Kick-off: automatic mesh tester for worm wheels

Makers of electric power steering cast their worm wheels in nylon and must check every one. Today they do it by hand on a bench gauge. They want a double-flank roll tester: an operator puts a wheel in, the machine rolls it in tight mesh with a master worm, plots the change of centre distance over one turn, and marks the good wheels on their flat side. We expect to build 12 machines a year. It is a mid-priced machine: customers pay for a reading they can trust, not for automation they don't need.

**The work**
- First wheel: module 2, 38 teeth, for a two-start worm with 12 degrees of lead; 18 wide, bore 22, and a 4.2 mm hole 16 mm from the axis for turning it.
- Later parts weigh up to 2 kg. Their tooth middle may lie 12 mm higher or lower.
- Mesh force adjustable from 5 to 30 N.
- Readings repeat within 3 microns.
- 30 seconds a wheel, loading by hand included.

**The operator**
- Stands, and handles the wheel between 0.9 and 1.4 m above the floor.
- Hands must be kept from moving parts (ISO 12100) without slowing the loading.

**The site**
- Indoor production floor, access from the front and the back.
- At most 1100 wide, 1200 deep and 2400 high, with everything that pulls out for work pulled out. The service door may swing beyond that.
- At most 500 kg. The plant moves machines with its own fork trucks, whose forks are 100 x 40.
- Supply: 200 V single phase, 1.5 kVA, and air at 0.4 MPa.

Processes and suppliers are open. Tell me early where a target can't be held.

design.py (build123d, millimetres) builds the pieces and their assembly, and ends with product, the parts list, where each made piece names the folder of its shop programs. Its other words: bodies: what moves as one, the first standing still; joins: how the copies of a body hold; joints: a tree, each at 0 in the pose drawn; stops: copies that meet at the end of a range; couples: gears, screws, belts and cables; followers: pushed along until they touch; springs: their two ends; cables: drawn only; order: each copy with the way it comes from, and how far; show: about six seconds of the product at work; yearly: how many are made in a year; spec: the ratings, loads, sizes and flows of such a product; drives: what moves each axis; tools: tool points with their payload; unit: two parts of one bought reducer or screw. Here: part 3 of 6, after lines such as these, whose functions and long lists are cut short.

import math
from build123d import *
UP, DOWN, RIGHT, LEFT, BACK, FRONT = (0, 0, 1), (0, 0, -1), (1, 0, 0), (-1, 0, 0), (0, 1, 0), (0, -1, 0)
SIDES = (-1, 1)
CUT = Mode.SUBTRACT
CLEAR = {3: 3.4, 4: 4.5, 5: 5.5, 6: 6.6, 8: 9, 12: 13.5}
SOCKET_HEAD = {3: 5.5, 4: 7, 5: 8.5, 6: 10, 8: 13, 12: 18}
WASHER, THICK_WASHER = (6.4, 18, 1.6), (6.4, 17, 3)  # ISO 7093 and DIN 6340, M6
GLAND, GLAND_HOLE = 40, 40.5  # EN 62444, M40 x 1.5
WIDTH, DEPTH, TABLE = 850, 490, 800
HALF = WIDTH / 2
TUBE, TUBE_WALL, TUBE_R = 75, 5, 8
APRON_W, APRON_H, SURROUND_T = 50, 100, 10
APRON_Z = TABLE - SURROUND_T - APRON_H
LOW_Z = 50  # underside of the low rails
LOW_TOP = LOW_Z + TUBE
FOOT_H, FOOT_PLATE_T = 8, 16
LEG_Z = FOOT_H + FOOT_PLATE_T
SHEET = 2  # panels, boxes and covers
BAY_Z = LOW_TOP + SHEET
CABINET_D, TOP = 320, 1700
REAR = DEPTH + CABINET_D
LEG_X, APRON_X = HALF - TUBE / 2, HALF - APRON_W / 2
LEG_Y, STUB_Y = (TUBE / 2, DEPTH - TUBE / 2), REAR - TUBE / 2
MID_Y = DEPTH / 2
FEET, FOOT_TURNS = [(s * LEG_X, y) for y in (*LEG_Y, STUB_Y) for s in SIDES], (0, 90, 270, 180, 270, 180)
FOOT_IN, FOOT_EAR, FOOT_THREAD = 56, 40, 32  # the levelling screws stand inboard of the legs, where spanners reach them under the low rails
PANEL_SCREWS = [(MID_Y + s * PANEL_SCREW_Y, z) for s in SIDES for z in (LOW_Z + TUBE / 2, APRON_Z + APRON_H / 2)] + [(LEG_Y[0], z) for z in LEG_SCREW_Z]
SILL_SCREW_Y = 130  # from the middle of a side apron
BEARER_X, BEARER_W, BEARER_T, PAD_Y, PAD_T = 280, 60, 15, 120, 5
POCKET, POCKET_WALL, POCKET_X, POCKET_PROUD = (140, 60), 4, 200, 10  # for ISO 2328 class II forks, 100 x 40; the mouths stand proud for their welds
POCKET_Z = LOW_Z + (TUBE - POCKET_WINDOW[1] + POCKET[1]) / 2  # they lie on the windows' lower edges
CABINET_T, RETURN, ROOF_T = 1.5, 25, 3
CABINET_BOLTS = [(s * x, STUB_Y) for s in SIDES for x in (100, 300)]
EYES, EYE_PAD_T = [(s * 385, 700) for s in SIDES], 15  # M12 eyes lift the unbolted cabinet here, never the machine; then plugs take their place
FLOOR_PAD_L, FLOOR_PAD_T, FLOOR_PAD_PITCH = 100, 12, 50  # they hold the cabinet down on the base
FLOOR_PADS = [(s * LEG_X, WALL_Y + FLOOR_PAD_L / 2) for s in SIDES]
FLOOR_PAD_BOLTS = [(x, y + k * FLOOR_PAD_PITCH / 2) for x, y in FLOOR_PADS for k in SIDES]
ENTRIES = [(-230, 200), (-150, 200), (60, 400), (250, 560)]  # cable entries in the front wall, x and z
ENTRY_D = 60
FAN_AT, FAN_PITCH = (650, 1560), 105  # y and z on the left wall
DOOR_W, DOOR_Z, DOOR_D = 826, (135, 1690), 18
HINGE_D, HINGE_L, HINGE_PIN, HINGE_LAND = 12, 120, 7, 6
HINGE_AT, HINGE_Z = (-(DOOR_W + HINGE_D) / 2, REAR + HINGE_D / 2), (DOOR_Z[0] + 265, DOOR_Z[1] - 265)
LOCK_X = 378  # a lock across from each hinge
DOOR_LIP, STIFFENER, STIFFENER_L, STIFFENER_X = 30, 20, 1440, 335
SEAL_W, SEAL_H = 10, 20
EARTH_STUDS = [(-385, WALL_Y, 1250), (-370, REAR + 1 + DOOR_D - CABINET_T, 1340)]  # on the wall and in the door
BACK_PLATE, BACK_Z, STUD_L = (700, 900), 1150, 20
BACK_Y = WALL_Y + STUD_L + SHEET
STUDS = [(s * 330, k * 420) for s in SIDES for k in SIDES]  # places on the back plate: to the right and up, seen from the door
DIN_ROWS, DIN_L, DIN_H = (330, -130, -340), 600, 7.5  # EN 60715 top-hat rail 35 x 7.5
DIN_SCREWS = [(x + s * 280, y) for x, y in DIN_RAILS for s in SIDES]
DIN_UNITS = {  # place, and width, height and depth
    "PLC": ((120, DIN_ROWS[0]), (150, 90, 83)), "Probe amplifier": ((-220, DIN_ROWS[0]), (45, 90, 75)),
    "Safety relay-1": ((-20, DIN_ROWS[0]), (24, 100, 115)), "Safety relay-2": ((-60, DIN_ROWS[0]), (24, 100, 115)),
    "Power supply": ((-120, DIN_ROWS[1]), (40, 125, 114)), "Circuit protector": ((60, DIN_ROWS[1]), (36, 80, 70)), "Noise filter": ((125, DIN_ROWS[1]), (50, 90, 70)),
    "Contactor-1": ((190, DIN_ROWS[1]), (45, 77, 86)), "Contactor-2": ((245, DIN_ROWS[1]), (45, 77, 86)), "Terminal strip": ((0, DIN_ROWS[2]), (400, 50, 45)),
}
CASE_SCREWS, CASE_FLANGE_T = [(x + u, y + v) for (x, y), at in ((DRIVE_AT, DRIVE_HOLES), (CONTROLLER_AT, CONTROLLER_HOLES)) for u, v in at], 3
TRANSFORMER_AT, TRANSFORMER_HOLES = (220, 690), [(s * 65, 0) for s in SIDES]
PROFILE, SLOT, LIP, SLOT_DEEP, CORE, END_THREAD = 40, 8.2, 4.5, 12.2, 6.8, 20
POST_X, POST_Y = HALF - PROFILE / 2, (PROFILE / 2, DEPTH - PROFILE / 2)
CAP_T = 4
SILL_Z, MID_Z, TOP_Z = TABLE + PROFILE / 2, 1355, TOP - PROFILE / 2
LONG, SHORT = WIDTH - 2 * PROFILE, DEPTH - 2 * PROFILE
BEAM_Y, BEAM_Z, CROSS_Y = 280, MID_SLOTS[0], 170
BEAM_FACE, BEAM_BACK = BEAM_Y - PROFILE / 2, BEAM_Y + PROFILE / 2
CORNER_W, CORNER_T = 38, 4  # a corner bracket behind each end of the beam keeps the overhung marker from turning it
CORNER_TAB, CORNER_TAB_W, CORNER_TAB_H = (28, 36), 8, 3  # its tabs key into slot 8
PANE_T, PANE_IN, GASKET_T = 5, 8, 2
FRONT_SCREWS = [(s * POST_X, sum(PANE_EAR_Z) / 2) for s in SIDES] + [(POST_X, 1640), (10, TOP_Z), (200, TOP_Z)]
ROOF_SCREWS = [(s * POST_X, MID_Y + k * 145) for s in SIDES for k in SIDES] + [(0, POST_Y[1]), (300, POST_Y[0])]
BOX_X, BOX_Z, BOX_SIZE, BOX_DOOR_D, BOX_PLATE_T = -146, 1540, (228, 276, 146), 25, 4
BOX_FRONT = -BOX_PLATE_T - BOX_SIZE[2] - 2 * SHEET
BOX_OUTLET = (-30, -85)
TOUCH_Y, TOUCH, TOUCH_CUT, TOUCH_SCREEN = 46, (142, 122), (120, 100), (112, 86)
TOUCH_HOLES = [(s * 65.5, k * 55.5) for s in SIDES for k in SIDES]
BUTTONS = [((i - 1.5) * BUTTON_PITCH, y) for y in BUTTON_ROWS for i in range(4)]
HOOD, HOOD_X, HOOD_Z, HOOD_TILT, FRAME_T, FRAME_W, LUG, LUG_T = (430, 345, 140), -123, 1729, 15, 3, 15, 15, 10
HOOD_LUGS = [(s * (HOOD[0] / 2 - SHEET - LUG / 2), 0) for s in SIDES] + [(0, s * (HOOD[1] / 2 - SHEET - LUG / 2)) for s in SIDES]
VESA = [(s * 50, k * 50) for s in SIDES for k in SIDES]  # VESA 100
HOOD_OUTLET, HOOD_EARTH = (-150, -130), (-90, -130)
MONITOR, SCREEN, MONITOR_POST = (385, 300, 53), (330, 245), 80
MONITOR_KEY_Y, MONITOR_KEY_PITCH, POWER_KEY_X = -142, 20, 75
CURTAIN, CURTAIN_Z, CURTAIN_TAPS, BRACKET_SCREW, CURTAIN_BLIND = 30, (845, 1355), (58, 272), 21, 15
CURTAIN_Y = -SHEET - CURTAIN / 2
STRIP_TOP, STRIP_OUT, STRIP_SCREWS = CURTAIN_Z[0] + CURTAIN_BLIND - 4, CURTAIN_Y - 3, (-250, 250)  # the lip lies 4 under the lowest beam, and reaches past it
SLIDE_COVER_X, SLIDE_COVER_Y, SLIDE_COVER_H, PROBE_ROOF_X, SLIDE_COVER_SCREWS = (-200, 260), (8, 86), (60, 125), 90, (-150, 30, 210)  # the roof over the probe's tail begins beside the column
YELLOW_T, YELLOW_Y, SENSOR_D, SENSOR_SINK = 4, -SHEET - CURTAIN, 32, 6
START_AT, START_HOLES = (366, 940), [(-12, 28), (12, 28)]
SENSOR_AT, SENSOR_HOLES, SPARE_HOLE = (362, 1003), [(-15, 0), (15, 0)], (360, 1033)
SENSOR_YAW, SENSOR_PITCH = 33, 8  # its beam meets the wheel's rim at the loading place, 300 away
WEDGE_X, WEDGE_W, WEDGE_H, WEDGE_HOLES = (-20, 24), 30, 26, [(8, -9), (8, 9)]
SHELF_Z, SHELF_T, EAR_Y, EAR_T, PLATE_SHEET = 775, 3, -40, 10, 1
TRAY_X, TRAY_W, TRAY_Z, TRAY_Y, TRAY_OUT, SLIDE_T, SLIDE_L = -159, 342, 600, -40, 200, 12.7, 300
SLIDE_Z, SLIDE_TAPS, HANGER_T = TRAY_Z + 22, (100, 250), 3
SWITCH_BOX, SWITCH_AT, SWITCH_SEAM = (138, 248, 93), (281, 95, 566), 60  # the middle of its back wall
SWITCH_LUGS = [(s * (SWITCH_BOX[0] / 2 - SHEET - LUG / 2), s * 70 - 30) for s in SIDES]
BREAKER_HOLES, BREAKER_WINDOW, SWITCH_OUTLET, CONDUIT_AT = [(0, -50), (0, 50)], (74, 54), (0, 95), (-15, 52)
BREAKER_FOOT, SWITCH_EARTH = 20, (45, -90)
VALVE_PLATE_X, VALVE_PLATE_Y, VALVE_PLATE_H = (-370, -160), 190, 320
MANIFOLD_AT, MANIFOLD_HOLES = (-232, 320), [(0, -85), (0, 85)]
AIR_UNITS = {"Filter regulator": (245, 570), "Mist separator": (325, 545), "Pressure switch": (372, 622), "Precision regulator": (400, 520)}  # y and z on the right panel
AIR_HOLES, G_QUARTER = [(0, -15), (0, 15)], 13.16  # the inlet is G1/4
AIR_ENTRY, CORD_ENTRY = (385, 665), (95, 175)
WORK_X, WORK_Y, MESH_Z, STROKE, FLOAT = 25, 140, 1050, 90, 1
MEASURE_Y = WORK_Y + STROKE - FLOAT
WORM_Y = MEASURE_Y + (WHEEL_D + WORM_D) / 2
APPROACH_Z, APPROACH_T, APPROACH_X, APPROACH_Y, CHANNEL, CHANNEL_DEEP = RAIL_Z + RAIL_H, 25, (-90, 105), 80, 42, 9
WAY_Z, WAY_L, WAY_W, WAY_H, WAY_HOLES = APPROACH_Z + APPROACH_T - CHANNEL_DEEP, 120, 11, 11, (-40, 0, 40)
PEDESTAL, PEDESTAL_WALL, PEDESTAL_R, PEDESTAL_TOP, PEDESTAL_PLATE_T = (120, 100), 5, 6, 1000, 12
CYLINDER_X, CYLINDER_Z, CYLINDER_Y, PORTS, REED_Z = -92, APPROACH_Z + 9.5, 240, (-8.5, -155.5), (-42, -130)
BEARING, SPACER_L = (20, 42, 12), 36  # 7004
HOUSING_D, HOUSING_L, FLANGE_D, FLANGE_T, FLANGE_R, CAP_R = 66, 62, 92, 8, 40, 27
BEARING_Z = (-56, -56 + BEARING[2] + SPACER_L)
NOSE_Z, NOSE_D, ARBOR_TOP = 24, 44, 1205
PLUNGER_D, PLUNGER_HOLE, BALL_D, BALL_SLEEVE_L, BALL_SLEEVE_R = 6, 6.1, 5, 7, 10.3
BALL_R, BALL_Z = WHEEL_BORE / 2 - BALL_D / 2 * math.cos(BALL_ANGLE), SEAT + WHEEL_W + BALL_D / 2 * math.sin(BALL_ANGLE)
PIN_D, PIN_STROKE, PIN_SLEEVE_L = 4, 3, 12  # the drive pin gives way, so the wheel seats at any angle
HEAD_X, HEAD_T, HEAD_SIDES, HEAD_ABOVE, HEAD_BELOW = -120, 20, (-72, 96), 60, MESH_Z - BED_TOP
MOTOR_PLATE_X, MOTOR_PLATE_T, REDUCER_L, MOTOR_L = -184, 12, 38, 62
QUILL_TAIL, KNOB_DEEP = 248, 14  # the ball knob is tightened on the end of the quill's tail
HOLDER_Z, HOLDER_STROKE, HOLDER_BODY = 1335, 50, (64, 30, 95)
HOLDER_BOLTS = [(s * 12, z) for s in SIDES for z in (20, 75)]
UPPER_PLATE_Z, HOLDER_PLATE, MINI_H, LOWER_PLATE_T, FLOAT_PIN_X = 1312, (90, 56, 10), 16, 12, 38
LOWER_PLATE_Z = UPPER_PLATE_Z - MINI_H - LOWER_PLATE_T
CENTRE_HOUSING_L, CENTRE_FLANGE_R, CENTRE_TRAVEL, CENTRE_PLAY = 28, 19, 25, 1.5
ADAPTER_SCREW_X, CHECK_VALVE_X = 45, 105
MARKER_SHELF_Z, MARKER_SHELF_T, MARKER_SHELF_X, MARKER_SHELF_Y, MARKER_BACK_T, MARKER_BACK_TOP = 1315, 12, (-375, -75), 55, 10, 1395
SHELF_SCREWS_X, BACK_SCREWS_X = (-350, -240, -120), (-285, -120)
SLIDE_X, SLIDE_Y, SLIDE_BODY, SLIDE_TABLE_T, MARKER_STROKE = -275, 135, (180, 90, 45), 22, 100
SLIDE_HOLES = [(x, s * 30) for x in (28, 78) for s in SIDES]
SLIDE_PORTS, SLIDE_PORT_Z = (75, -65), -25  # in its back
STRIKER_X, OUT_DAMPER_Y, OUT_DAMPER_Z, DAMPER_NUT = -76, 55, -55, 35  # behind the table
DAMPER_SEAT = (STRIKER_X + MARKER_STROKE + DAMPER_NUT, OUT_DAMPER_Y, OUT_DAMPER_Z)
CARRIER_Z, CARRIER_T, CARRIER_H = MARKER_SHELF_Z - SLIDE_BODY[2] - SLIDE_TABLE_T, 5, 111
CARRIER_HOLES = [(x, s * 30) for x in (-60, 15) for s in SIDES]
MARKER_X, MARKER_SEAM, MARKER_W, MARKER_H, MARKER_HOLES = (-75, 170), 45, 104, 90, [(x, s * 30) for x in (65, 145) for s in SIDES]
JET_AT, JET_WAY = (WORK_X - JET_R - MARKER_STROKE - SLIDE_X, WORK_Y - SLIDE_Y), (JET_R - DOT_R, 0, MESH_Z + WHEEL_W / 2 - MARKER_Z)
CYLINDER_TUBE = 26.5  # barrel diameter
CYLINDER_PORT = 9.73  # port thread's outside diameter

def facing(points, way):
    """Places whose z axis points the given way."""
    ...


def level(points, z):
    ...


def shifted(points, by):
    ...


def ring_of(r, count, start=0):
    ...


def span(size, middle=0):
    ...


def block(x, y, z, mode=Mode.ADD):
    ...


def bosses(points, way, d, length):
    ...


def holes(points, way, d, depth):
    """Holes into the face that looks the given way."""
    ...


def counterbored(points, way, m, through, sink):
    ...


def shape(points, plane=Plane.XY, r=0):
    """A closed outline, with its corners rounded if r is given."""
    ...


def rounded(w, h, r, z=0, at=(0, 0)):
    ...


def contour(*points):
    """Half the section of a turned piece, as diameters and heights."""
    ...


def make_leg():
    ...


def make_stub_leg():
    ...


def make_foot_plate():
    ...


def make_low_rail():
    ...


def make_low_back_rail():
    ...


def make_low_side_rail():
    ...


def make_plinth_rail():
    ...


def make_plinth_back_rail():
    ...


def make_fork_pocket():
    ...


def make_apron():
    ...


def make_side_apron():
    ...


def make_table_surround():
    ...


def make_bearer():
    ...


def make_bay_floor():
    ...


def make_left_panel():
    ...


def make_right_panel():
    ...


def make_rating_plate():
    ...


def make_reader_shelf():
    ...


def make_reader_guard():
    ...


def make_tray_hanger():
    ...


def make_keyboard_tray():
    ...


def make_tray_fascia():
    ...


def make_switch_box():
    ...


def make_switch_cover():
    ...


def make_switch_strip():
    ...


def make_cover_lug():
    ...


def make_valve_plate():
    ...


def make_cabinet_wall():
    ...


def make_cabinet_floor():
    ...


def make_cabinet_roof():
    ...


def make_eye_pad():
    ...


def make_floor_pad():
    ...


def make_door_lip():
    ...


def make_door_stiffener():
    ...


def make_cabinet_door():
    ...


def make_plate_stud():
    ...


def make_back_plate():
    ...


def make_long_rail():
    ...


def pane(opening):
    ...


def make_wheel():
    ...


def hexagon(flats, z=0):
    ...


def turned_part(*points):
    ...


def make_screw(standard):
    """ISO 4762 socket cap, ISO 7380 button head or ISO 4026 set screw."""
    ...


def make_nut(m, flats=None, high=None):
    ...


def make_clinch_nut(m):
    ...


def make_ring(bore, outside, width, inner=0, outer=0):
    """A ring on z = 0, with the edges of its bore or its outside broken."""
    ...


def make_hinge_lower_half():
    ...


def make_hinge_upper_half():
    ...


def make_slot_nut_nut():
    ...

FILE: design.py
def make_spring_post(length, eye):
    """Threaded M5 along z from z = 0, with a cross hole for a spring's hook."""
    with BuildPart() as post:
        revolve(contour((0, 0), (4.2, 0), (5, 0.4), (5, length - 0.4), (4.2, length), (0, length)), Axis.Z)
        holes([(2.5, 0, eye)], RIGHT, 2, 5)
    return post.part


def make_tie_mount():
    with BuildPart() as mount:
        extrude(rounded(28, 28, 3), amount=3)
        block(span(12), span(12), (3, 10))
        block(span(12), span(6), (4, 7), CUT)
    return mount.part


def make_levelling_foot():
    with BuildPart() as foot:
        revolve(contour((0, -FOOT_H), (50, -FOOT_H), (50, -5), (28, -4), (16, -4), (16, FOOT_THREAD), (0, FOOT_THREAD)), Axis.Z)
        extrude(hexagon(12, FOOT_THREAD), amount=8)
    return foot.part


def make_damper():
    """From the face that strikes it; drawn with its rod pressed in"""
    return turned_part((0, 0), (8, 0), (8, 6), (10, 6), (10, DAMPER_NUT), (13, DAMPER_NUT), (13, DAMPER_NUT + 4), (10, DAMPER_NUT + 4), (10, 55), (0, 55))


def make_plunger_sleeve(length, nose):
    return turned_part((0, -length), (PLUNGER_D - 0.6, -length), (PLUNGER_D, 0.3 - length), (PLUNGER_D, 0), (nose + 0.1, 0), (nose + 0.1, 1 - length), (0, 1 - length))


def make_plunger_ball():
    with BuildPart() as ball:
        Sphere(BALL_D / 2)
    return ball.part


def make_wheel_pin():
    with BuildPart() as pin:
        bosses([(0, 0, PIN_STROKE)], DOWN, PIN_D, 8)
        fillet(pin.edges().sort_by(Axis.Z)[-1], 1)
    return pin.part


def make_grommet(hole, t, lip=2):
    bore, rim = hole - 6, hole + 2 * lip
    return turned_part((bore, -t - 2), (rim, -t - 2), (rim, -t), (hole, -t), (hole, 0), (rim, 0), (rim, 2), (bore, 2))


def make_earth_stud():
    with BuildPart() as stud:
        revolve(contour((0, 0), (12, 0), (12, 1), (6, 1), (6, 16), (0, 16)), Axis.Z)
        extrude(hexagon(10, 1), amount=10)
    return stud.part


def make_gland():
    return turned_part((30, -14), (GLAND, -14), (GLAND, 0), (48, 0), (48, 6), (42, 8), (42, 22), (30, 22))


def make_pane_gasket(opening):
    """A rubber channel round a pane's edge; the slot's lips squeeze its walls by a fifth, and its back leaves the pane room to grow."""
    deep, width = PANE_IN + GASKET_T, PANE_T + 2 * GASKET_T
    with BuildPart() as gasket:
        block(span(SHORT + 2 * deep), (-deep, opening + deep), span(width))
        block(span(SHORT), (0, opening), span(width), CUT)
        add(pane(opening), mode=CUT)
    return gasket.part


def make_door_seal():
    """Hollow; drawn solid and at its free height, 2.5 into the flanges that squeeze it"""
    w, h = DOOR_W - 4 * CABINET_T, DOOR_Z[1] - DOOR_Z[0] - 4 * CABINET_T
    with BuildPart() as seal:
        extrude(rounded(w, h, SEAL_W + 2), amount=SEAL_H)
        extrude(rounded(w - 2 * SEAL_W, h - 2 * SEAL_W, 2), amount=SEAL_H, mode=CUT)
    return seal.part


def make_post_cap():
    with BuildPart() as cap:
        extrude(rounded(PROFILE, PROFILE, 3), amount=CAP_T)
        bosses([(0, 0, 0)], DOWN, CORE + 0.04, 10)
    return cap.part


def make_lock_body():
    return turned_part((12, -19), (22, -19), (22, 0), (28, 0), (26, 4), (12, 4))


def make_lock_plug():
    with BuildPart() as plug:
        revolve(contour((0, -20.5), (11.8, -20.5), (11.8, 4), (0, 4)), Axis.Z)
        block(span(8), span(8), (-23, -20.5))
        block(span(2), span(8), (0, 4), CUT)
        holes([(0, 0, -23)], DOWN, 5, 10)
    return plug.part


def make_lock_cam():
    with BuildPart() as cam:
        extrude(rounded(44, 18, 4, z=-20.5, at=(-13, 0)), amount=-3)
        block(span(8.05), span(8.05), (-24, -20), CUT)
    return cam.part


def make_fan():
    with BuildPart() as fan:
        extrude(rounded(120, 120, 6), amount=25)
        with BuildSketch():
            Circle(57)
            Circle(22, mode=CUT)
            with PolarLocations(40, 7):
                Rectangle(42, 14, mode=CUT)
        extrude(amount=25, mode=CUT)
        holes([(s * FAN_PITCH / 2, k * FAN_PITCH / 2, 0) for s in SIDES for k in SIDES], DOWN, 4, 25)
    return fan.part


def make_din_rail():
    half = [(12.5, 1), (12.5, DIN_H), (17.5, DIN_H), (17.5, DIN_H - 1), (13.5, DIN_H - 1), (13.5, 0)]
    with BuildPart() as rail:
        extrude(shape(half + [(-y, z) for y, z in reversed(half)], Plane.YZ), amount=DIN_L / 2, both=True)
        holes([(x, 0, 1) for x, _ in DIN_SCREWS[:2]], UP, CLEAR[4], 1)
    return rail.part


def terminal_count(width):
    return min(width // 12, 12)


def make_din_unit(name):
    """A case that snaps on a top-hat rail, with a row of terminals on a step above and below."""
    w, h, d = DIN_UNITS[name][1]
    with BuildPart() as unit:
        block(span(w), span(h), (3, 0.7 * d))
        block(span(w), span(0.55 * h), (0.7 * d, d))
        block(span(w), span(35), (DIN_H - 1, DIN_H), CUT)
        block(span(w), span(33.8), (3, DIN_H), CUT)
        count = terminal_count(w)
        holes([((i + 0.5) * w / count - w / 2, s * 0.39 * h, 0.7 * d) for i in range(count) for s in SIDES], UP, 5, 4)
    return unit.part


def make_cased_unit(w, h, d, points, vents):
    """A unit in a closed case, with a flange above and below for M5 screws at the points."""
    with BuildPart() as unit:
        extrude(rounded(w, h, 3), amount=d)
        extrude(rounded(w, h + 32, 3), amount=CASE_FLANGE_T)
        holes(level(points, 0), DOWN, CLEAR[5], CASE_FLANGE_T)
        for i in range(vents):
            block(span(0.7 * w), span(4, (i - (vents - 1) / 2) * 10), (d - 2, d), CUT)
    return unit.part


def make_transformer():
    with BuildPart() as unit:
        block(span(150), span(80), (0, 10))
        block(span(110), span(70), (10, 110))
        block(span(66), span(96), (25, 95))
        holes(level(TRANSFORMER_HOLES, 0), DOWN, CLEAR[6], 10)
    return unit.part


def make_standoff(m, flats, length, stud):
    with BuildPart() as post:
        extrude(hexagon(flats), amount=length)
        bosses([(0, 0, 0)], DOWN, m, stud)
        holes([(0, 0, length)], UP, m, 2 * m)
    return post.part


def make_control_body():
    return turned_part((0, -50), (20, -50), (20, -14), (22, -14), (22, 0), (29.5, 0), (29.5, 7), (27, 9), (22.6, 9), (22.6, 2), (10, 2), (10, -10), (0, -10))


def make_control_head(kind):
    top = [(22.4, 14), (33, 14), (34, 20), (28, 26), (0, 28)] if kind == "stop" else [(22.4, 11), (19, 13), (0, 13.5)]
    with BuildPart() as head:
        revolve(contour((0, -4), (9.8, -4), (9.8, 7), (22.4, 7), *top), Axis.Z)
        if kind == "selector":
            block(span(6), span(22), (11, 24))
        if kind == "key":
            block(span(8), span(2.4), (11, 22))
            bosses([(0, -1.2, 30)], BACK, 22, 2.4)
    return head.part


def make_touch_panel():
    with BuildPart() as panel:
        extrude(rounded(*TOUCH, 4), amount=8)
        extrude(rounded(TOUCH_CUT[0] - 2, TOUCH_CUT[1] - 2, 2), amount=-40)
        block(span(TOUCH_SCREEN[0]), span(TOUCH_SCREEN[1]), (6, 8), CUT)
        holes(level(TOUCH_HOLES, 0), DOWN, 3, 6)
    return panel.part


def make_screen(w, h):
    with BuildPart() as glass:
        block(span(w), span(h), (0, 1))
    return glass.part


def make_monitor():
    with BuildPart() as monitor:
        extrude(rounded(MONITOR[0], MONITOR[1], 6), amount=MONITOR[2])
        block(span(SCREEN[0] + 2), span(SCREEN[1] + 2, 8), (MONITOR[2] - 3, MONITOR[2]), CUT)
        with BuildSketch(Plane.XY.offset(MONITOR[2])):  # menu keys and power key
            with Locations((0, MONITOR_KEY_Y)), GridLocations(MONITOR_KEY_PITCH, 1, 4, 1):
                SlotOverall(10, 6)
            with Locations((POWER_KEY_X, MONITOR_KEY_Y)):
                SlotOverall(18, 6)
        extrude(amount=1.5)
        holes(level(VESA, 0), DOWN, 4, 10)
    return monitor.part


def make_corner_bracket():
    t = CORNER_T
    with BuildPart() as bracket:
        extrude(shape([(0, 0), (PROFILE, 0), (PROFILE, t), (t, PROFILE), (0, PROFILE)]), amount=CORNER_W / 2, both=True)
        block((t, PROFILE), (t, PROFILE), span(CORNER_W - 2 * t), CUT)
        block(CORNER_TAB, (-CORNER_TAB_H, 0), span(CORNER_TAB_W))
        block((-CORNER_TAB_H, 0), CORNER_TAB, span(CORNER_TAB_W))
        holes([(PROFILE / 2, t, 0)], BACK, CLEAR[6], t)
        holes([(t, PROFILE / 2, 0)], RIGHT, CLEAR[6], t)
    return bracket.part


def make_curtain():
    length = CURTAIN_Z[1] - CURTAIN_Z[0]
    with BuildPart() as bar:
        extrude(rounded(CURTAIN, CURTAIN, 3), amount=length)
        block((CURTAIN / 2 - 1, CURTAIN / 2), span(20), (CURTAIN_BLIND, length - CURTAIN_BLIND), CUT)
        holes([(0, 0, length)], UP, 5, 10)
        holes([(0, 0, 0)], DOWN, 5, 10)
        holes([(0, CURTAIN / 2, z) for z in CURTAIN_TAPS], BACK, 5, 9)
    return bar.part


def make_start_switch():
    with BuildPart() as switch:
        extrude(rounded(46, 76, 5), amount=SENSOR_D)
        bosses([(0, -38, 16)], FRONT, 20, 14)
        counterbored(level(START_HOLES, SENSOR_D), UP, 4, SENSOR_D, SENSOR_SINK)
    return switch.part


def make_part_sensor():
    with BuildPart() as sensor:
        extrude(rounded(56, 42, 4), amount=SENSOR_D)
        bosses([(-28, 0, 16)], LEFT, 30, 28)
        holes([(-56, 0, 16)], LEFT, 22, 3)
        counterbored(level(SENSOR_HOLES, SENSOR_D), UP, 4, SENSOR_D, SENSOR_SINK)
    return sensor.part


def make_reader():
    with BuildPart() as reader:
        bosses([(0, 0, 19)], BACK, 46, 55)
        bosses([(0, 55, 19)], BACK, 40, 60)
        block(span(50), (0, 120), (-5, 0), CUT)
    return reader.part


def make_slide_member(outer):
    with BuildPart() as member:
        if outer:
            block((0, SLIDE_L), span(27), (0, 10))
            block((0, SLIDE_L), span(23), (5, 10), CUT)
        else:
            block((0, SLIDE_L), span(22.8), (6, SLIDE_T))
        holes([(x, 0, SLIDE_T) for x in SLIDE_TAPS], UP, 4, SLIDE_T)
    return member.part


def make_keyboard():
    with BuildPart() as keyboard:
        extrude(rounded(258, 125, 5), amount=26)
        with Locations((0, 0, 26)), GridLocations(19, 22, 13, 5):
            Box(16, 18, 12)
    return keyboard.part


def make_mouse():
    with BuildPart() as mouse:
        extrude(rounded(56, 100, 24), amount=36)
        fillet(mouse.edges().group_by(Axis.Z)[-1], 16)
    return mouse.part


def make_computer():
    with BuildPart() as case:
        extrude(rounded(80, 300, 16), amount=165)
        fillet(case.edges().group_by(Axis.Z)[-1], 6)
        holes([(0, -150, 112)], FRONT, 22, 3)
        holes([(0, -150, 80), (0, -150, 65)], FRONT, 6, 2)
    return case.part


def make_case_half(high, lid):
    with BuildPart() as half:
        extrude(rounded(146, 200, 3), amount=high)
        block(span(126), span(180), (0, high - 10) if lid else (10, high), CUT)
    return half.part


def make_pouch():
    with BuildPart() as pouch:
        extrude(shape([(14, 0), (40, 0), (8, 185), (0, 185)], Plane.XZ), amount=175, dir=BACK)
    return pouch.part


def make_tube_coil():
    with BuildPart() as coil:
        revolve(shape([(20, 0), (38, 0), (38, 45), (20, 45)], Plane.XZ, 7), Axis.Z)
    return coil.part

def make_breaker():
    with BuildPart() as breaker:
        block(span(75), span(130), (0, 79))
        extrude(rounded(BREAKER_WINDOW[0] - 2, BREAKER_WINDOW[1] - 2, 2), amount=94)
        counterbored(level(BREAKER_HOLES, 79), UP, 4, 79, 79 - BREAKER_FOOT)
    return breaker.part


def make_breaker_handle():
    with BuildPart() as handle:
        extrude(rounded(14, 22, 4), amount=12)
    return handle.part


def make_manifold():
    with BuildPart() as manifold:
        block(span(96), span(210), (0, 24))
        for s in SIDES:  # dump valve at the inlet, and the plug's block
            block(span(84), (s * 70, s * 98), (24, 56))
        for i in range(6):  # three valves, with two outlets each
            y = (i - 2.5) * 22
            block((-42, 36), span(19, y), (24, 64))
            bosses([(36, y, 42)], RIGHT, 12, 16)
        bosses([(20, 98, 40)], BACK, 18, 26)
        holes(level(MANIFOLD_HOLES, 0), DOWN, 5, 12)
    return manifold.part


def air_unit(w, h, d):
    with BuildPart() as unit:
        extrude(rounded(w, h, 4), amount=d)
        holes(level(AIR_HOLES, 0), DOWN, 4, 8)
    return unit.part


def make_filter_regulator():
    with BuildPart() as unit:
        add(air_unit(52, 56, 64))
        bosses([(0, 28, 38)], BACK, 40, 26)
        bosses([(0, 54, 38)], BACK, 30, 32)
        block((-52, -26), span(36), (18, 58))  # shut-off valve
        holes([(0, -28, 38)], FRONT, 40, 8)
        holes([(-52, 0, 38)], LEFT, G_QUARTER, 9)
        holes([(-26, 0, 64)], UP, 8.1, 12)
    return unit.part


def make_filter_bowl():
    return turned_part((0, -8), (40, -8), (40, 0), (44, 0), (44, 66), (32, 76), (12, 76), (12, 86), (0, 86))


def make_shut_off_knob():
    with BuildPart() as knob:
        extrude(rounded(50, 20, 8), amount=16)
        bosses([(0, 0, 0)], DOWN, 8, 12)
    return knob.part


def make_air_inlet():
    with BuildPart() as nipple:
        revolve(contour((7, -9), (G_QUARTER, -9), (G_QUARTER, 0), (16, 0), (16, 40), (7, 40)), Axis.Z)
        extrude(hexagon(19), amount=10)
    return nipple.part


def make_mist_separator():
    with BuildPart() as unit:
        add(air_unit(40, 44, 50))
        bosses([(0, -22, 30)], FRONT, 36, 52)
    return unit.part


def make_precision_regulator():
    with BuildPart() as unit:
        add(air_unit(38, 50, 36))
        bosses([(0, 25, 18)], BACK, 26, 30)
        bosses([(0, 0, 36)], UP, 42, 22)
        holes([(0, 0, 58)], UP, 36, 2)
    return unit.part


def rail_section(high, waist, play):
    w, n = 7.5 + play, waist / 2 + play
    half = [(w, -play), (w, high * 0.45), (n, high * 0.58), (n, high * 0.68), (w, high * 0.8), (w, high * 0.95 + play), (w - high * 0.05, high + play)]
    return shape(half + [(-y, z) for y, z in reversed(half)], Plane.YZ)


def make_profile_rail(length, high, waist, pitch, m, sink):
    with BuildPart() as rail:
        extrude(rail_section(high, waist, 0), amount=length / 2, both=True)
        with Locations((0, 0, high)), GridLocations(pitch, 1, int((length - 12) // pitch) + 1, 1):
            CounterBoreHole(m / 2 + 0.25, SOCKET_HEAD[m] / 2 + 0.25, sink)
    return rail.part


def make_carriage(size, steel, high, waist, taps, m):
    length, w, top = size
    with BuildPart() as carriage:
        block(span(steel), span(w), (4.3, top))
        block(span(length), span(w - 1), (4.3, top - 1))
        extrude(rail_section(high, waist, 0.15), amount=length / 2, both=True, mode=CUT)
        holes(level(taps, top), UP, m, m + 1)
    return carriage.part


def make_roller_way(fixed):
    """The two rails of a crossed-roller way; the rollers are drawn as a ridge on the fixed one."""
    with BuildPart() as way:
        if fixed:
            extrude(shape([(0.1, 0), (WAY_W - 0.6, 0), (WAY_W, 0.6), (WAY_W, WAY_H - 0.5), (0.1, WAY_H - 0.5), (0.1, 8), (-2.4, 5.5), (0.1, 3)], Plane.YZ), amount=WAY_L / 2, both=True)
            holes([(x, WAY_W / 2, WAY_H - 0.5) for x in WAY_HOLES], UP, CLEAR[4], WAY_H)
            holes([(x, WAY_W / 2, WAY_H - 0.5) for x in WAY_HOLES], UP, 7.5, 4.5)
        else:
            extrude(shape([(-WAY_W, 0.5), (-0.1, 0.5), (-0.1, 3.1), (-2.5, 5.5), (-0.1, 7.9), (-0.1, WAY_H), (0.6 - WAY_W, WAY_H), (-WAY_W, WAY_H - 0.6)], Plane.YZ), amount=WAY_L / 2, both=True)
            holes([(x, -WAY_W / 2, WAY_H) for x in WAY_HOLES], UP, 4, WAY_H)
    return way.part


def make_floating_joint():
    return turned_part((0, -16), (10, -16), (10, 0), (24, 0), (24, 16), (16, 19), (16, 32), (10, 32), (10, 9), (0, 9))


def make_reed_switch():
    with BuildPart() as switch:
        add(make_ring(CYLINDER_TUBE, CYLINDER_TUBE + 2, 10))
        block(span(CYLINDER_TUBE - 1), (-20, 0), (0, 10), CUT)  # the clip's mouth
        block(span(8), (13.5, 21), (-7, 17))
    return switch.part


def make_encoder_body():
    with BuildPart() as encoder:
        revolve(contour((0, -30), (38, -30), (38, 0), (34, 0), (34, -4), (14, -4), (14, -27), (0, -27)), Axis.Z)
        for s in SIDES:  # spring tether
            block((s * 18, s * 31), span(10), (-1, 0))
        holes([(s * CAP_R, 0, 0) for s in SIDES], UP, CLEAR[3], 1)
    return encoder.part


def make_reducer_case():
    with BuildPart() as case:
        extrude(rounded(42, 42, 3), amount=-REDUCER_L)
        bosses([(0, 0, 0)], UP, 25.98, 2)
        holes([(0, 0, 2)], UP, 8.2, 10)
        holes([(0, 0, -REDUCER_L)], DOWN, 30.2, REDUCER_L - 7.8)
        holes(level(ring_of(23, 4, 45), 0), UP, 4, 9)
        holes(level(ring_of(23, 2, 45), -REDUCER_L), DOWN, 4, 9)
    return case.part


def make_motor_stator():
    with BuildPart() as motor:
        extrude(rounded(40, 40, 2), amount=-5)
        with BuildSketch():
            RegularPolygon(19, 8, major_radius=False, rotation=22.5)
        extrude(amount=-MOTOR_L)
        bosses([(0, 0, 0)], UP, 30, 2.5)
        holes([(0, 0, 2.5)], UP, 8.2, 10.5)
        holes([(0, 0, -7.8)], UP, 24.4, 34.4)
        holes(level(ring_of(23, 2, 45), 0), UP, CLEAR[4], 5)
    return motor.part


def make_coupling():
    folds = [(d, 8 + 2 * i + k) for i in range(5) for d, k in ((16, 0), (20, 1))]
    return turned_part((8, 0), (20, 0), (20, 7.5), *folds, (16, 18), (20, 18.5), (20, 26), (8, 26))


def make_lock_lever():
    with BuildPart() as lever:
        revolve(contour((0, -20), (8, -20), (8, 0), (16, 0), (16, 8), (22, 8), (22, 28), (18, 31), (0, 31)), Axis.Z)
        extrude(shape([(6, 17), (78, 37), (78, 46), (6, 29)], Plane.XZ, 2), amount=6, both=True)
    return lever.part


def make_star_knob():
    with BuildPart() as knob:
        revolve(contour((0, -30), (6, -30), (6, 0), (18, 0), (18, 12), (40, 16), (40, 26), (32, 29), (0, 29)), Axis.Z)
        holes(level(ring_of(23, 6), 29), UP, 14, 20)
    return knob.part


def make_ball_knob():
    with BuildPart() as knob:
        with Locations((0, 0, 12)):
            Sphere(14)
        block(span(30), span(30), (-5, 0), CUT)
        holes([(0, 0, 0)], DOWN, 10, KNOB_DEEP)
    return knob.part


def make_holder_body():
    w, d, h = HOLDER_BODY
    with BuildPart() as body:
        extrude(rounded(w, d, 3), amount=h)
        holes([(s * 23, 0, h) for s in SIDES], UP, 10.2, h)
        holes([(0, 0, 0)], DOWN, 8.2, 14)
        holes([(0, 0, 84)], UP, 16.2, 70.2)
        holes([(x, -d / 2, z) for x, z in HOLDER_BOLTS], FRONT, CLEAR[5], d)
        for x in (-4, 4):  # grooves for the switches
            block(span(3.2, x), (-d / 2, 4 - d / 2), (0, h), CUT)
        bosses([(w / 2, 0, z) for z in (18, 80)], RIGHT, 10, 14)  # speed controllers
        bosses([(-w / 2, 0, 65)], LEFT, 8, 22)  # cushion needle
    return body.part


def make_holder_rods():
    with BuildPart() as rods:
        extrude(rounded(62, 25, 3, z=-5), amount=-8)
        bosses([(s * 23, 0, -5) for s in SIDES], UP, 10, 95)
        bosses([(0, 0, -5)], UP, 8, 70)
        bosses([(0, 0, 14 + HOLDER_STROKE)], UP, 16, 20)
        holes([(s * 13, 0, -5) for s in SIDES], UP, 5, 8)
    return rods.part


def make_check_valve():
    with BuildPart() as valve:
        block((-45, 80), span(36), (0, 6))
        block((-45, -4), span(36), (6, 62))
        block((0, 45), span(36), (6, 68))
        bosses([(-32, 0, 62), (-16, 0, 62)], UP, 11, 14)
        bosses([(45, 0, 48), (45, 0, 30)], RIGHT, 11, 14)
        holes([(68, 0, 6)], UP, CLEAR[6], 6)
    return valve.part


def make_slide_body():
    length, w, h = SLIDE_BODY
    with BuildPart() as body:
        block(span(length), span(w), (-h, 0))
        holes([(length / 2, s * 16, -28) for s in SIDES], RIGHT, 10.2, 160)
        holes(level(SLIDE_HOLES, 0), UP, 6, 12)
        holes([(-length / 2, y, -22) for y in (-30, 0)], LEFT, 5, 12)
        for z in (-14, -30):  # grooves for the switches
            block(span(length), (-w / 2, 4 - w / 2), span(4, z), CUT)
        holes([(s * 22, -w / 2, -39) for s in SIDES], FRONT, 5.5, 6)
        holes([(x, w / 2, SLIDE_PORT_Z) for x in SLIDE_PORTS], BACK, CYLINDER_PORT, 6)
        lug = (DAMPER_SEAT[0] - 16, DAMPER_SEAT[0])  # for the damper of the out stroke
        block(lug, (w / 2, OUT_DAMPER_Y + 10), (-h, -h + 15))
        block(lug, (w / 2 + 1, OUT_DAMPER_Y + 10), (OUT_DAMPER_Z - 10, -h))
        holes([DAMPER_SEAT], RIGHT, 10, 16)
    return body.part


def make_slide_table():
    length, w, h = SLIDE_BODY
    with BuildPart() as table:
        block((2 - length / 2, length / 2), span(w), (-h - SLIDE_TABLE_T, -h - 0.1))
        block((length / 2, length / 2 + 16), span(w), (-h - SLIDE_TABLE_T, -3))
        block((2 - length / 2, STRIKER_X), (w / 2, OUT_DAMPER_Y + 8), span(16, OUT_DAMPER_Z))
        bosses([(length / 2, s * 16, -28) for s in SIDES], LEFT, 10, 155)
        holes(level(CARRIER_HOLES, -h - SLIDE_TABLE_T), DOWN, 5, 10)
        holes([(length / 2 + 16, -28, -13)], RIGHT, 10, 16)
    return table.part


def make_marker_half(front):
    x = (MARKER_SEAM, MARKER_X[1]) if front else (MARKER_X[0], MARKER_SEAM)
    with BuildPart() as half:
        block(x, span(MARKER_W), (0, MARKER_H))
        fillet(half.edges().filter_by(Axis.X), 4)
        if front:
            for z in ((30, 40), (48, 64)):  # vents
                block((x[1] - 4, x[1]), span(50, -14), z, CUT)
            bosses([(*JET_AT, 1)], JET_WAY, 6, CARRIER_T + 0.5)
            holes(level(MARKER_HOLES, 0), DOWN, 5, 10)
    return half.part


# ---- Places ----

TO_RIGHT, TO_FRONT = Location(Plane.YZ), Location(Plane.XZ)  # the piece's z points that way, its y upward
TO_BACK = Rot(0, 0, 180) * TO_FRONT
ALONG_Y = Rot(-90, 0, 0)
ON_BACK_PLATE = Pos(0, BACK_Y, BACK_Z) * TO_BACK
DOOR = Pos(0, REAR + 1 + DOOR_D, sum(DOOR_Z) / 2) * TO_FRONT
LOCKS = [Pos(LOCK_X, REAR + 1 + DOOR_D, z) * TO_BACK for z in HINGE_Z]
WEDGE = Pos(SENSOR_AT[0], YELLOW_Y - YELLOW_T, SENSOR_AT[1]) * TO_FRONT * Rot(0, 0, -SENSOR_PITCH)
SENSOR = WEDGE * Pos(0, 0, WEDGE_H) * Rot(0, -SENSOR_YAW, 0)
ON_BOX_PLATE = Pos(BOX_X, -BOX_PLATE_T, BOX_Z) * TO_FRONT
ON_BOX_DOOR = Pos(BOX_X, BOX_FRONT, BOX_Z) * TO_FRONT
ON_HOOD = Pos(HOOD_X, 0, HOOD_Z) * Rot(90 + HOOD_TILT, 0, 0) * Pos(0, HOOD[1] / 2, 0)
IN_HOOD = ON_HOOD * Pos(0, 0, SHEET - HOOD[2])
MONITOR_BACK = SHEET + MONITOR_POST - HOOD[2]
ON_SWITCH_BOX = Pos(SWITCH_AT) * TO_FRONT
ON_AIR = {name: Pos(HALF + SHEET, y, z) * TO_RIGHT for name, (y, z) in AIR_UNITS.items()}
WORK = Pos(WORK_X, WORK_Y, 0)
CYLINDER = Pos(CYLINDER_X, CYLINDER_Y, CYLINDER_Z) * TO_FRONT
WORK_SPINDLE = Pos(WORK_X, WORK_Y, PEDESTAL_TOP)
ARBOR = WORK_SPINDLE * Pos(0, 0, NOSE_Z)
BALL_WAYS = level(ring_of(1, 3), 0)
WORM_SPINDLE = Plane((HEAD_X - HEAD_T, WORM_Y, MESH_Z), x_dir=UP, z_dir=LEFT).location
SPINDLES = (WORK_SPINDLE, WORM_SPINDLE)
HOLDER = Pos(WORK_X, MEASURE_Y, 0)
MARKER_SLIDE = Pos(SLIDE_X, SLIDE_Y, MARKER_SHELF_Z)
CARRIER = Pos(SLIDE_X, SLIDE_Y, CARRIER_Z)
RAIL_ENDS = LONG / 2 + LIP
CENTRE_Z = LOWER_PLATE_Z - CENTRE_HOUSING_L
PLACES, STANDARD = {}, {}  # the copies of each piece, and the standard names of the screws and nuts


def on_worm(x):
    return Pos(x, WORM_Y, MESH_Z) * TO_RIGHT


def on_din_rail(name):
    return ON_BACK_PLATE * Pos(*DIN_UNITS[name][0], 0)


def at_each(frame, points, z=0):
    return [frame * Pos(x, y, z) for x, y in points]


def into(points, way, frame=Pos()):
    """Places of screws whose heads bear at the points and look the given way."""
    return [frame * place for place in facing(points, way)]


def in_slot(points, way, along):
    """Places of slot nuts behind the lips, at points on a profile's face."""
    return [Plane(Vector(p) - Vector(way) * LIP, x_dir=along, z_dir=way).location for p in points]


def long_ends(*rails):
    return [place for y, z in rails for s in SIDES for place in facing([(s * RAIL_ENDS, y, z)], (s, 0, 0))]


def short_ends(*levels):
    return [place for s in SIDES for z in levels for k in SIDES for place in facing([(s * POST_X, MID_Y + k * (SHORT / 2 + LIP), z)], (0, k, 0))]


def round_arbor(r):
    """Places on the three ball plungers' axes, looking outward."""
    return [ARBOR * Plane((r * x, r * y, BALL_Z), z_dir=(x, y, 0)).location for x, y, _ in BALL_WAYS]


def slide_places(y):
    return [Plane((TRAY_X + s * (TRAY_W / 2 + SLIDE_T), y, SLIDE_Z), x_dir=BACK, z_dir=(-s, 0, 0)).location for s in SIDES]


def copies(name, piece, places):
    PLACES[name] = places
    return [place * piece for place in places]


def screws(name, standard, places):
    STANDARD[name] = standard
    return copies(name, make_screw(standard), places)


def clinch_nuts(name, m, places):
    STANDARD[name] = f"CLINCH M{m}"
    return copies(name, make_clinch_nut(m), places)


if __name__ == "__main__":
    control, slot_nut, outer_ring, inner_ring = make_control_body(), make_slot_nut_nut(), make_ring(27.2, *BEARING[1:], outer=0.6), make_ring(BEARING[0], 27, BEARING[2], inner=0.6)
    button, long_rail = make_control_head("button"), make_long_rail()
    controls = at_each(ON_BOX_DOOR, BUTTONS)
    hinges, washer, damper = [Pos(*HINGE_AT, z) for z in HINGE_Z], make_ring(*WASHER), make_damper()
    feet = [Pos(x, y, FOOT_H) * Rot(0, 0, turn) for (x, y), turn in zip(FEET, FOOT_TURNS)]
    front_screws, roof_screws = [(x, -PANE_T, z) for x, z in FRONT_SCREWS], level(ROOF_SCREWS, TOP + PANE_T)
    bearings = [spindle * Pos(0, 0, z) for spindle in SPINDLES for z in BEARING_Z]
    beam_corners = [Plane((s * LONG / 2, BEAM_BACK, BEAM_Z), x_dir=(-s, 0, 0), z_dir=(0, 0, -s)).location for s in SIDES]
    corner_nuts = in_slot([(PROFILE / 2, 0, 0)], BACK, RIGHT) + in_slot([(0, PROFILE / 2, 0)], RIGHT, BACK)
    corner_screws = into([(PROFILE / 2, CORNER_T, 0)], BACK) + into([(CORNER_T, PROFILE / 2, 0)], RIGHT)
    ways = [WORK * Pos(s * (CHANNEL - WAY_W), 0, WAY_Z) * Rot(0, 0, -90 * s) for s in SIDES]
    curtains = [Pos(s * POST_X, CURTAIN_Y, CURTAIN_Z[0]) * Rot(0, 0, 90 + 90 * s) for s in SIDES]
    curtain_screws = [(s * POST_X, 0, z + k * BRACKET_SCREW) for s in SIDES for k, z in zip(SIDES, CURTAIN_Z)]
    sill_screws = [(s * POST_X, MID_Y + k * SILL_SCREW_Y) for s in SIDES for k in SIDES]
    strip_screws, slide_cover_screws = [(x, 0, SILL_Z) for x in STRIP_SCREWS], [(x, PROFILE / 2, TABLE + PROFILE) for x in SLIDE_COVER_SCREWS]
    beam_screws = [(x, BEAM_FACE, BEAM_Z) for x in (*BACK_SCREWS_X, WORK_X - ADAPTER_SCREW_X, WORK_X + ADAPTER_SCREW_X)]
    mini_guide = HOLDER * Plane((0, 0, UPPER_PLATE_Z), x_dir=BACK, z_dir=DOWN).location
    reducer_x, top_of_plate = MOTOR_PLATE_X - MOTOR_PLATE_T, APPROACH_Z + APPROACH_T
    assembly = Compound(children=[
        *copies("Leg", make_leg(), [Pos(s * LEG_X, y, LEG_Z) * Rot(0, 0, 90 - 90 * s * k) for k, y in zip((1, -1), LEG_Y) for s in SIDES]),  # Leg
        *copies("Stub leg", make_stub_leg(), [Pos(s * LEG_X, STUB_Y, LEG_Z) for s in SIDES]),  # Stub leg
        *copies("Foot plate", make_foot_plate(), feet),  # Foot plate
        *copies("Levelling foot", make_levelling_foot(), [foot * Pos(FOOT_IN, FOOT_IN, 0) for foot in feet]),  # Levelling foot
        *copies("Foot nut", make_nut(16, 24, 8), [foot * Pos(FOOT_IN, FOOT_IN, FOOT_PLATE_T) for foot in feet]),  # Foot nut
        Pos(TUBE - HALF, LEG_Y[0], LOW_Z + TUBE / 2) * TO_RIGHT * make_low_rail(),  # Low rail-1
        Pos(TUBE - HALF, LEG_Y[1], LOW_Z + TUBE / 2) * TO_RIGHT * make_low_back_rail(),  # Low back rail-1
        *copies("Low side rail", make_low_side_rail(), [Pos(-LEG_X, TUBE, LOW_Z + TUBE / 2) * TO_BACK, Pos(LEG_X, DEPTH - TUBE, LOW_Z + TUBE / 2) * TO_FRONT]),  # Low side rail
        *copies("Plinth rail", make_plinth_rail(), [Pos(s * LEG_X, DEPTH, LOW_Z + TUBE / 2) * ALONG_Y for s in SIDES]),  # Plinth rail
        Pos(TUBE - HALF, STUB_Y, LOW_Z + TUBE / 2) * TO_RIGHT * make_plinth_back_rail(),  # Plinth back rail-1
        *copies("Fork pocket", make_fork_pocket(), [Pos(s * POCKET_X, TUBE, POCKET_Z) * ALONG_Y for s in SIDES]),  # Fork pocket
        *copies("Apron", make_apron(), [Pos(TUBE - HALF, y, APRON_Z + APRON_H / 2) * TO_RIGHT for y in (APRON_W / 2, DEPTH - APRON_W / 2)]),  # Apron
        *copies("Side apron", make_side_apron(), [Pos(-APRON_X, TUBE, APRON_Z + APRON_H / 2) * TO_BACK, Pos(APRON_X, DEPTH - TUBE, APRON_Z + APRON_H / 2) * TO_FRONT]),  # Side apron
        Pos(0, MID_Y, TABLE - SURROUND_T) * make_table_surround(),  # Table surround-1
        *copies("Bearer", make_bearer(), [Pos(s * BEARER_X, MID_Y, APRON_Z) for s in SIDES]),  # Bearer
        Pos(0, MID_Y, LOW_TOP) * make_bay_floor(),  # Bay floor-1
        Pos(-HALF - SHEET, 0, 0) * TO_RIGHT * make_left_panel(),  # Left panel-1
        Pos(HALF, 0, 0) * TO_RIGHT * make_right_panel(),  # Right panel-1
        *screws("Panel screw", "ISO7380 M5x8", [p for s in SIDES for p in into([(s * (HALF + SHEET), y, z) for y, z in PANEL_SCREWS], (s, 0, 0))][:-1]),  # Panel screw
        *screws("Reader shelf screw", "ISO7380 M5x10", into([(HALF + SHEET + SHELF_T, *PANEL_SCREWS[-1])], RIGHT)),  # Reader shelf screw
        *copies("Panel grommet", make_grommet(26, SHEET), [Pos(HALF + SHEET, y, z) * TO_RIGHT for y, z in (AIR_ENTRY, CORD_ENTRY)] + [ON_SWITCH_BOX * Pos(*SWITCH_OUTLET, SHEET)]),  # Panel grommet
        Pos(-310, 0, 735) * TO_FRONT * make_rating_plate(),  # Rating plate-1
        Pos(HALF + SHEET, EAR_Y, SHELF_Z) * make_reader_shelf(),  # Reader shelf-1
        Pos(HALF + 3, EAR_Y, 737) * TO_FRONT * make_reader_guard(),  # Reader guard-1
        Pos(HALF + 36, EAR_Y + 4, SHELF_Z) * make_reader(),  # Barcode reader-1
        ON_AIR["Filter regulator"] * make_filter_regulator(),  # Filter regulator-1
        ON_AIR["Filter regulator"] * Pos(0, -28, 38) * Rot(90, 0, 0) * make_filter_bowl(),  # Filter bowl-1
        ON_AIR["Filter regulator"] * Pos(-26, 0, 64) * make_shut_off_knob(),  # Shut-off knob-1
        ON_AIR["Filter regulator"] * Pos(-52, 0, 38) * Rot(0, -90, 0) * make_air_inlet(),  # Air inlet-1
        ON_AIR["Mist separator"] * make_mist_separator(),  # Mist separator-1
        ON_AIR["Pressure switch"] * air_unit(48, 54, 46),  # Pressure switch-1
        ON_AIR["Precision regulator"] * make_precision_regulator(),  # Precision regulator-1
        *screws("Air set screw", "ISO4762 M4x8", [p for frame in ON_AIR.values() for p in into(level(AIR_HOLES, -SHEET), DOWN, frame)]),  # Air set screw

        *copies("Tray hanger", make_tray_hanger(), [Pos(TRAY_X + s * (TRAY_W / 2 + SLIDE_T + HANGER_T / 2) - HANGER_T / 2, 0, 0) * TO_RIGHT for s in SIDES]),  # Tray hanger
        *copies("Tray slide outer", make_slide_member(True), slide_places(0)),  # Tray slide outer
        *copies("Tray slide inner", make_slide_member(False), slide_places(TRAY_Y)),  # Tray slide inner
        *screws("Hanger screw", "ISO7380 M4x8", [p for frame in slide_places(0) for p in into([(x, 0, -HANGER_T) for x in SLIDE_TAPS], DOWN, frame)]),  # Hanger screw
        *screws("Tray screw", "ISO7380 M4x8", [p for frame in slide_places(TRAY_Y) for p in into([(x, 0, SLIDE_T + SHEET) for x in SLIDE_TAPS], UP, frame)]),  # Tray screw
        Pos(TRAY_X, TRAY_Y, TRAY_Z) * make_keyboard_tray(),  # Keyboard tray-1
        Pos(TRAY_X, TRAY_Y, TRAY_Z + 15) * TO_FRONT * make_tray_fascia(),  # Tray fascia-1
        Pos(TRAY_X + 34, TRAY_Y + 70, TRAY_Z + SHEET) * make_keyboard(),  # Keyboard-1
        Pos(TRAY_X - 132, TRAY_Y + 58, TRAY_Z + SHEET) * make_mouse(),  # Mouse-1
        ON_SWITCH_BOX * make_switch_box(),  # Switch box-1
        ON_SWITCH_BOX * Pos(0, 0, SWITCH_BOX[2]) * make_switch_cover(),  # Switch cover-1
        ON_SWITCH_BOX * Pos(0, SWITCH_SEAM + 1, SWITCH_BOX[2]) * make_switch_strip(),  # Switch strip-1
        *copies("Cover lug", make_cover_lug(), at_each(ON_SWITCH_BOX, SWITCH_LUGS, SWITCH_BOX[2]) + at_each(ON_HOOD, HOOD_LUGS, -FRAME_T)),  # Cover lug
        *screws("Switch cover screw", "ISO7380 M4x10", at_each(ON_SWITCH_BOX, SWITCH_LUGS, SWITCH_BOX[2] + SHEET)),  # Switch cover screw
        ON_SWITCH_BOX * Pos(0, 0, SHEET) * make_breaker(),  # Main breaker-1
        ON_SWITCH_BOX * Pos(0, 0, SHEET + 94) * make_breaker_handle(),  # Breaker handle-1
        *clinch_nuts("Breaker nut", 4, into(level(BREAKER_HOLES, 0), DOWN, ON_SWITCH_BOX)),  # Breaker nut
        *screws("Breaker screw", "ISO4762 M4x25", at_each(ON_SWITCH_BOX, BREAKER_HOLES, SHEET + BREAKER_FOOT)),  # Breaker screw
        *copies("Conduit fitting", make_gland(), into([(CONDUIT_AT[0], -SWITCH_BOX[1] / 2, CONDUIT_AT[1])], FRONT, ON_SWITCH_BOX) + into([(*BOX_OUTLET, -BOX_PLATE_T)], DOWN, ON_BOX_PLATE)),  # Conduit fitting
        *copies("Gland nut", make_nut(GLAND, 48, 6), into([(CONDUIT_AT[0], SHEET - SWITCH_BOX[1] / 2, CONDUIT_AT[1])], BACK, ON_SWITCH_BOX) + [ON_BOX_PLATE * Pos(*BOX_OUTLET, SHEET), IN_HOOD * Pos(*HOOD_OUTLET, 0)]),  # Gland nut
        Pos(VALVE_PLATE_X[0], VALVE_PLATE_Y, BAY_Z) * make_valve_plate(),  # Valve plate-1
        Pos(MANIFOLD_AT[0], VALVE_PLATE_Y, MANIFOLD_AT[1]) * TO_FRONT * make_manifold(),  # Valve manifold-1
        *screws("Manifold screw", "ISO4762 M5x12", into([(x, VALVE_PLATE_Y + SHEET, z) for x, z in shifted(MANIFOLD_HOLES, MANIFOLD_AT)], BACK)),  # Manifold screw
        Pos(48, 185, BAY_Z) * make_computer(),  # Computer-1
        Pos(189, 150, BAY_Z) * make_case_half(80, False),  # Gauge case-1
        Pos(189, 150, BAY_Z + 80) * make_case_half(28, True),  # Gauge case lid-1
        Pos(189, 150, BAY_Z + 10) * make_wheel(),  # Reference wheel-1
        Pos(TUBE - HALF, 8, BAY_Z) * make_pouch(),  # Manual pouch-1
        Pos(-205, 78, BAY_Z) * make_tube_coil(),  # Spare tube-1

        Pos(0, DEPTH, BAY_Z) * make_cabinet_wall(),  # Cabinet wall-1
        Pos(0, DEPTH + CABINET_D / 2, LOW_TOP) * make_cabinet_floor(),  # Cabinet floor-1
        Pos(0, DEPTH + CABINET_D / 2, TOP - ROOF_T) * make_cabinet_roof(),  # Cabinet roof-1
        *screws("Cabinet screw", "ISO4762 M5x8", at_each(Pos(), CABINET_BOLTS, BAY_Z)),  # Cabinet screw
        *copies("Floor pad", make_floor_pad(), at_each(Pos(), FLOOR_PADS, BAY_Z)),  # Floor pad
        *screws("Floor pad bolt", "ISO4762 M8x25", at_each(Pos(), FLOOR_PAD_BOLTS, BAY_Z + FLOOR_PAD_T)),  # Floor pad bolt
        *copies("Door lip", make_door_lip(), [Pos(0, REAR, z) * TO_FRONT for z in (BAY_Z, TOP - ROOF_T - DOOR_LIP)]),  # Door lip
        *screws("Eye plug", "ISO4026 M12x16", at_each(Pos(), EYES, TOP - 2)),  # Eye plug
        *copies("Eye pad", make_eye_pad(), at_each(Pos(), EYES, TOP - ROOF_T - EYE_PAD_T)),  # Eye pad
        *copies("Earth stud", make_earth_stud(), into(EARTH_STUDS[:1], BACK) + into(EARTH_STUDS[1:], FRONT) + [ON_SWITCH_BOX * Pos(*SWITCH_EARTH, SHEET), IN_HOOD * Pos(*HOOD_EARTH, 0)]),  # Earth stud
        *copies("Entry grommet", make_grommet(ENTRY_D, CABINET_T), into([(x, DEPTH, z) for x, z in ENTRIES], FRONT)),  # Entry grommet
        DOOR * make_cabinet_door(),  # Cabinet door-1
        *copies("Door stiffener", make_door_stiffener(), [DOOR * Pos(s * STIFFENER_X, -STIFFENER_L / 2, CABINET_T + STIFFENER / 2) * ALONG_Y for s in SIDES]),  # Door stiffener
        DOOR * Pos(0, 0, CABINET_T) * make_door_seal(),  # Door seal-1
        *copies("Hinge pin half", make_hinge_lower_half(), [hinge * Rot(0, 0, -90) for hinge in hinges]),  # Hinge pin half
        *copies("Hinge ring", make_ring(HINGE_PIN + 0.2, HINGE_D, 1), [hinge * Pos(0, 0, -0.5) for hinge in hinges]),  # Hinge ring
        *copies("Hinge door half", make_hinge_upper_half(), hinges),  # Hinge door half

        *copies("Lock body", make_lock_body(), LOCKS),  # Lock body
        *copies("Lock plug", make_lock_plug(), [lock * Rot(0, 0, 90) for lock in LOCKS]),  # Lock plug
        *copies("Lock cam", make_lock_cam(), [lock * Rot(0, 0, 90) for lock in LOCKS]),  # Lock cam
        *screws("Cam screw", "ISO7380 M5x8", [p for lock in LOCKS for p in into([(0, 0, -23.5)], DOWN, lock)]),  # Cam screw
        *copies("Lock nut", make_nut(22, 27, 5), [lock * Pos(0, 0, -CABINET_T - 5) for lock in LOCKS]),  # Lock nut
        Pos(CABINET_T - HALF, *FAN_AT) * TO_RIGHT * make_fan(),  # Fan-1
        *screws("Fan screw", "ISO7380 M4x12", into([(-HALF, FAN_AT[0] + s * FAN_PITCH / 2, FAN_AT[1] + k * FAN_PITCH / 2) for s in SIDES for k in SIDES], LEFT)),  # Fan screw
        Pos(*TRANSFORMER_AT, BAY_Z) * make_transformer(),  # Transformer-1
        *clinch_nuts("Transformer nut", 6, into(level(shifted(TRANSFORMER_HOLES, TRANSFORMER_AT), LOW_TOP), DOWN)),  # Transformer nut
        *screws("Transformer screw", "ISO4762 M6x16", at_each(Pos(*TRANSFORMER_AT, BAY_Z), TRANSFORMER_HOLES, 10)),  # Transformer screw
        *copies("Plate stud", make_plate_stud(), at_each(ON_BACK_PLATE, STUDS, -SHEET - STUD_L)),  # Plate stud
        ON_BACK_PLATE * Pos(0, 0, -SHEET) * make_back_plate(),  # Back plate-1
        *screws("Back plate screw", "ISO4762 M6x12", at_each(ON_BACK_PLATE, STUDS)),  # Back plate screw
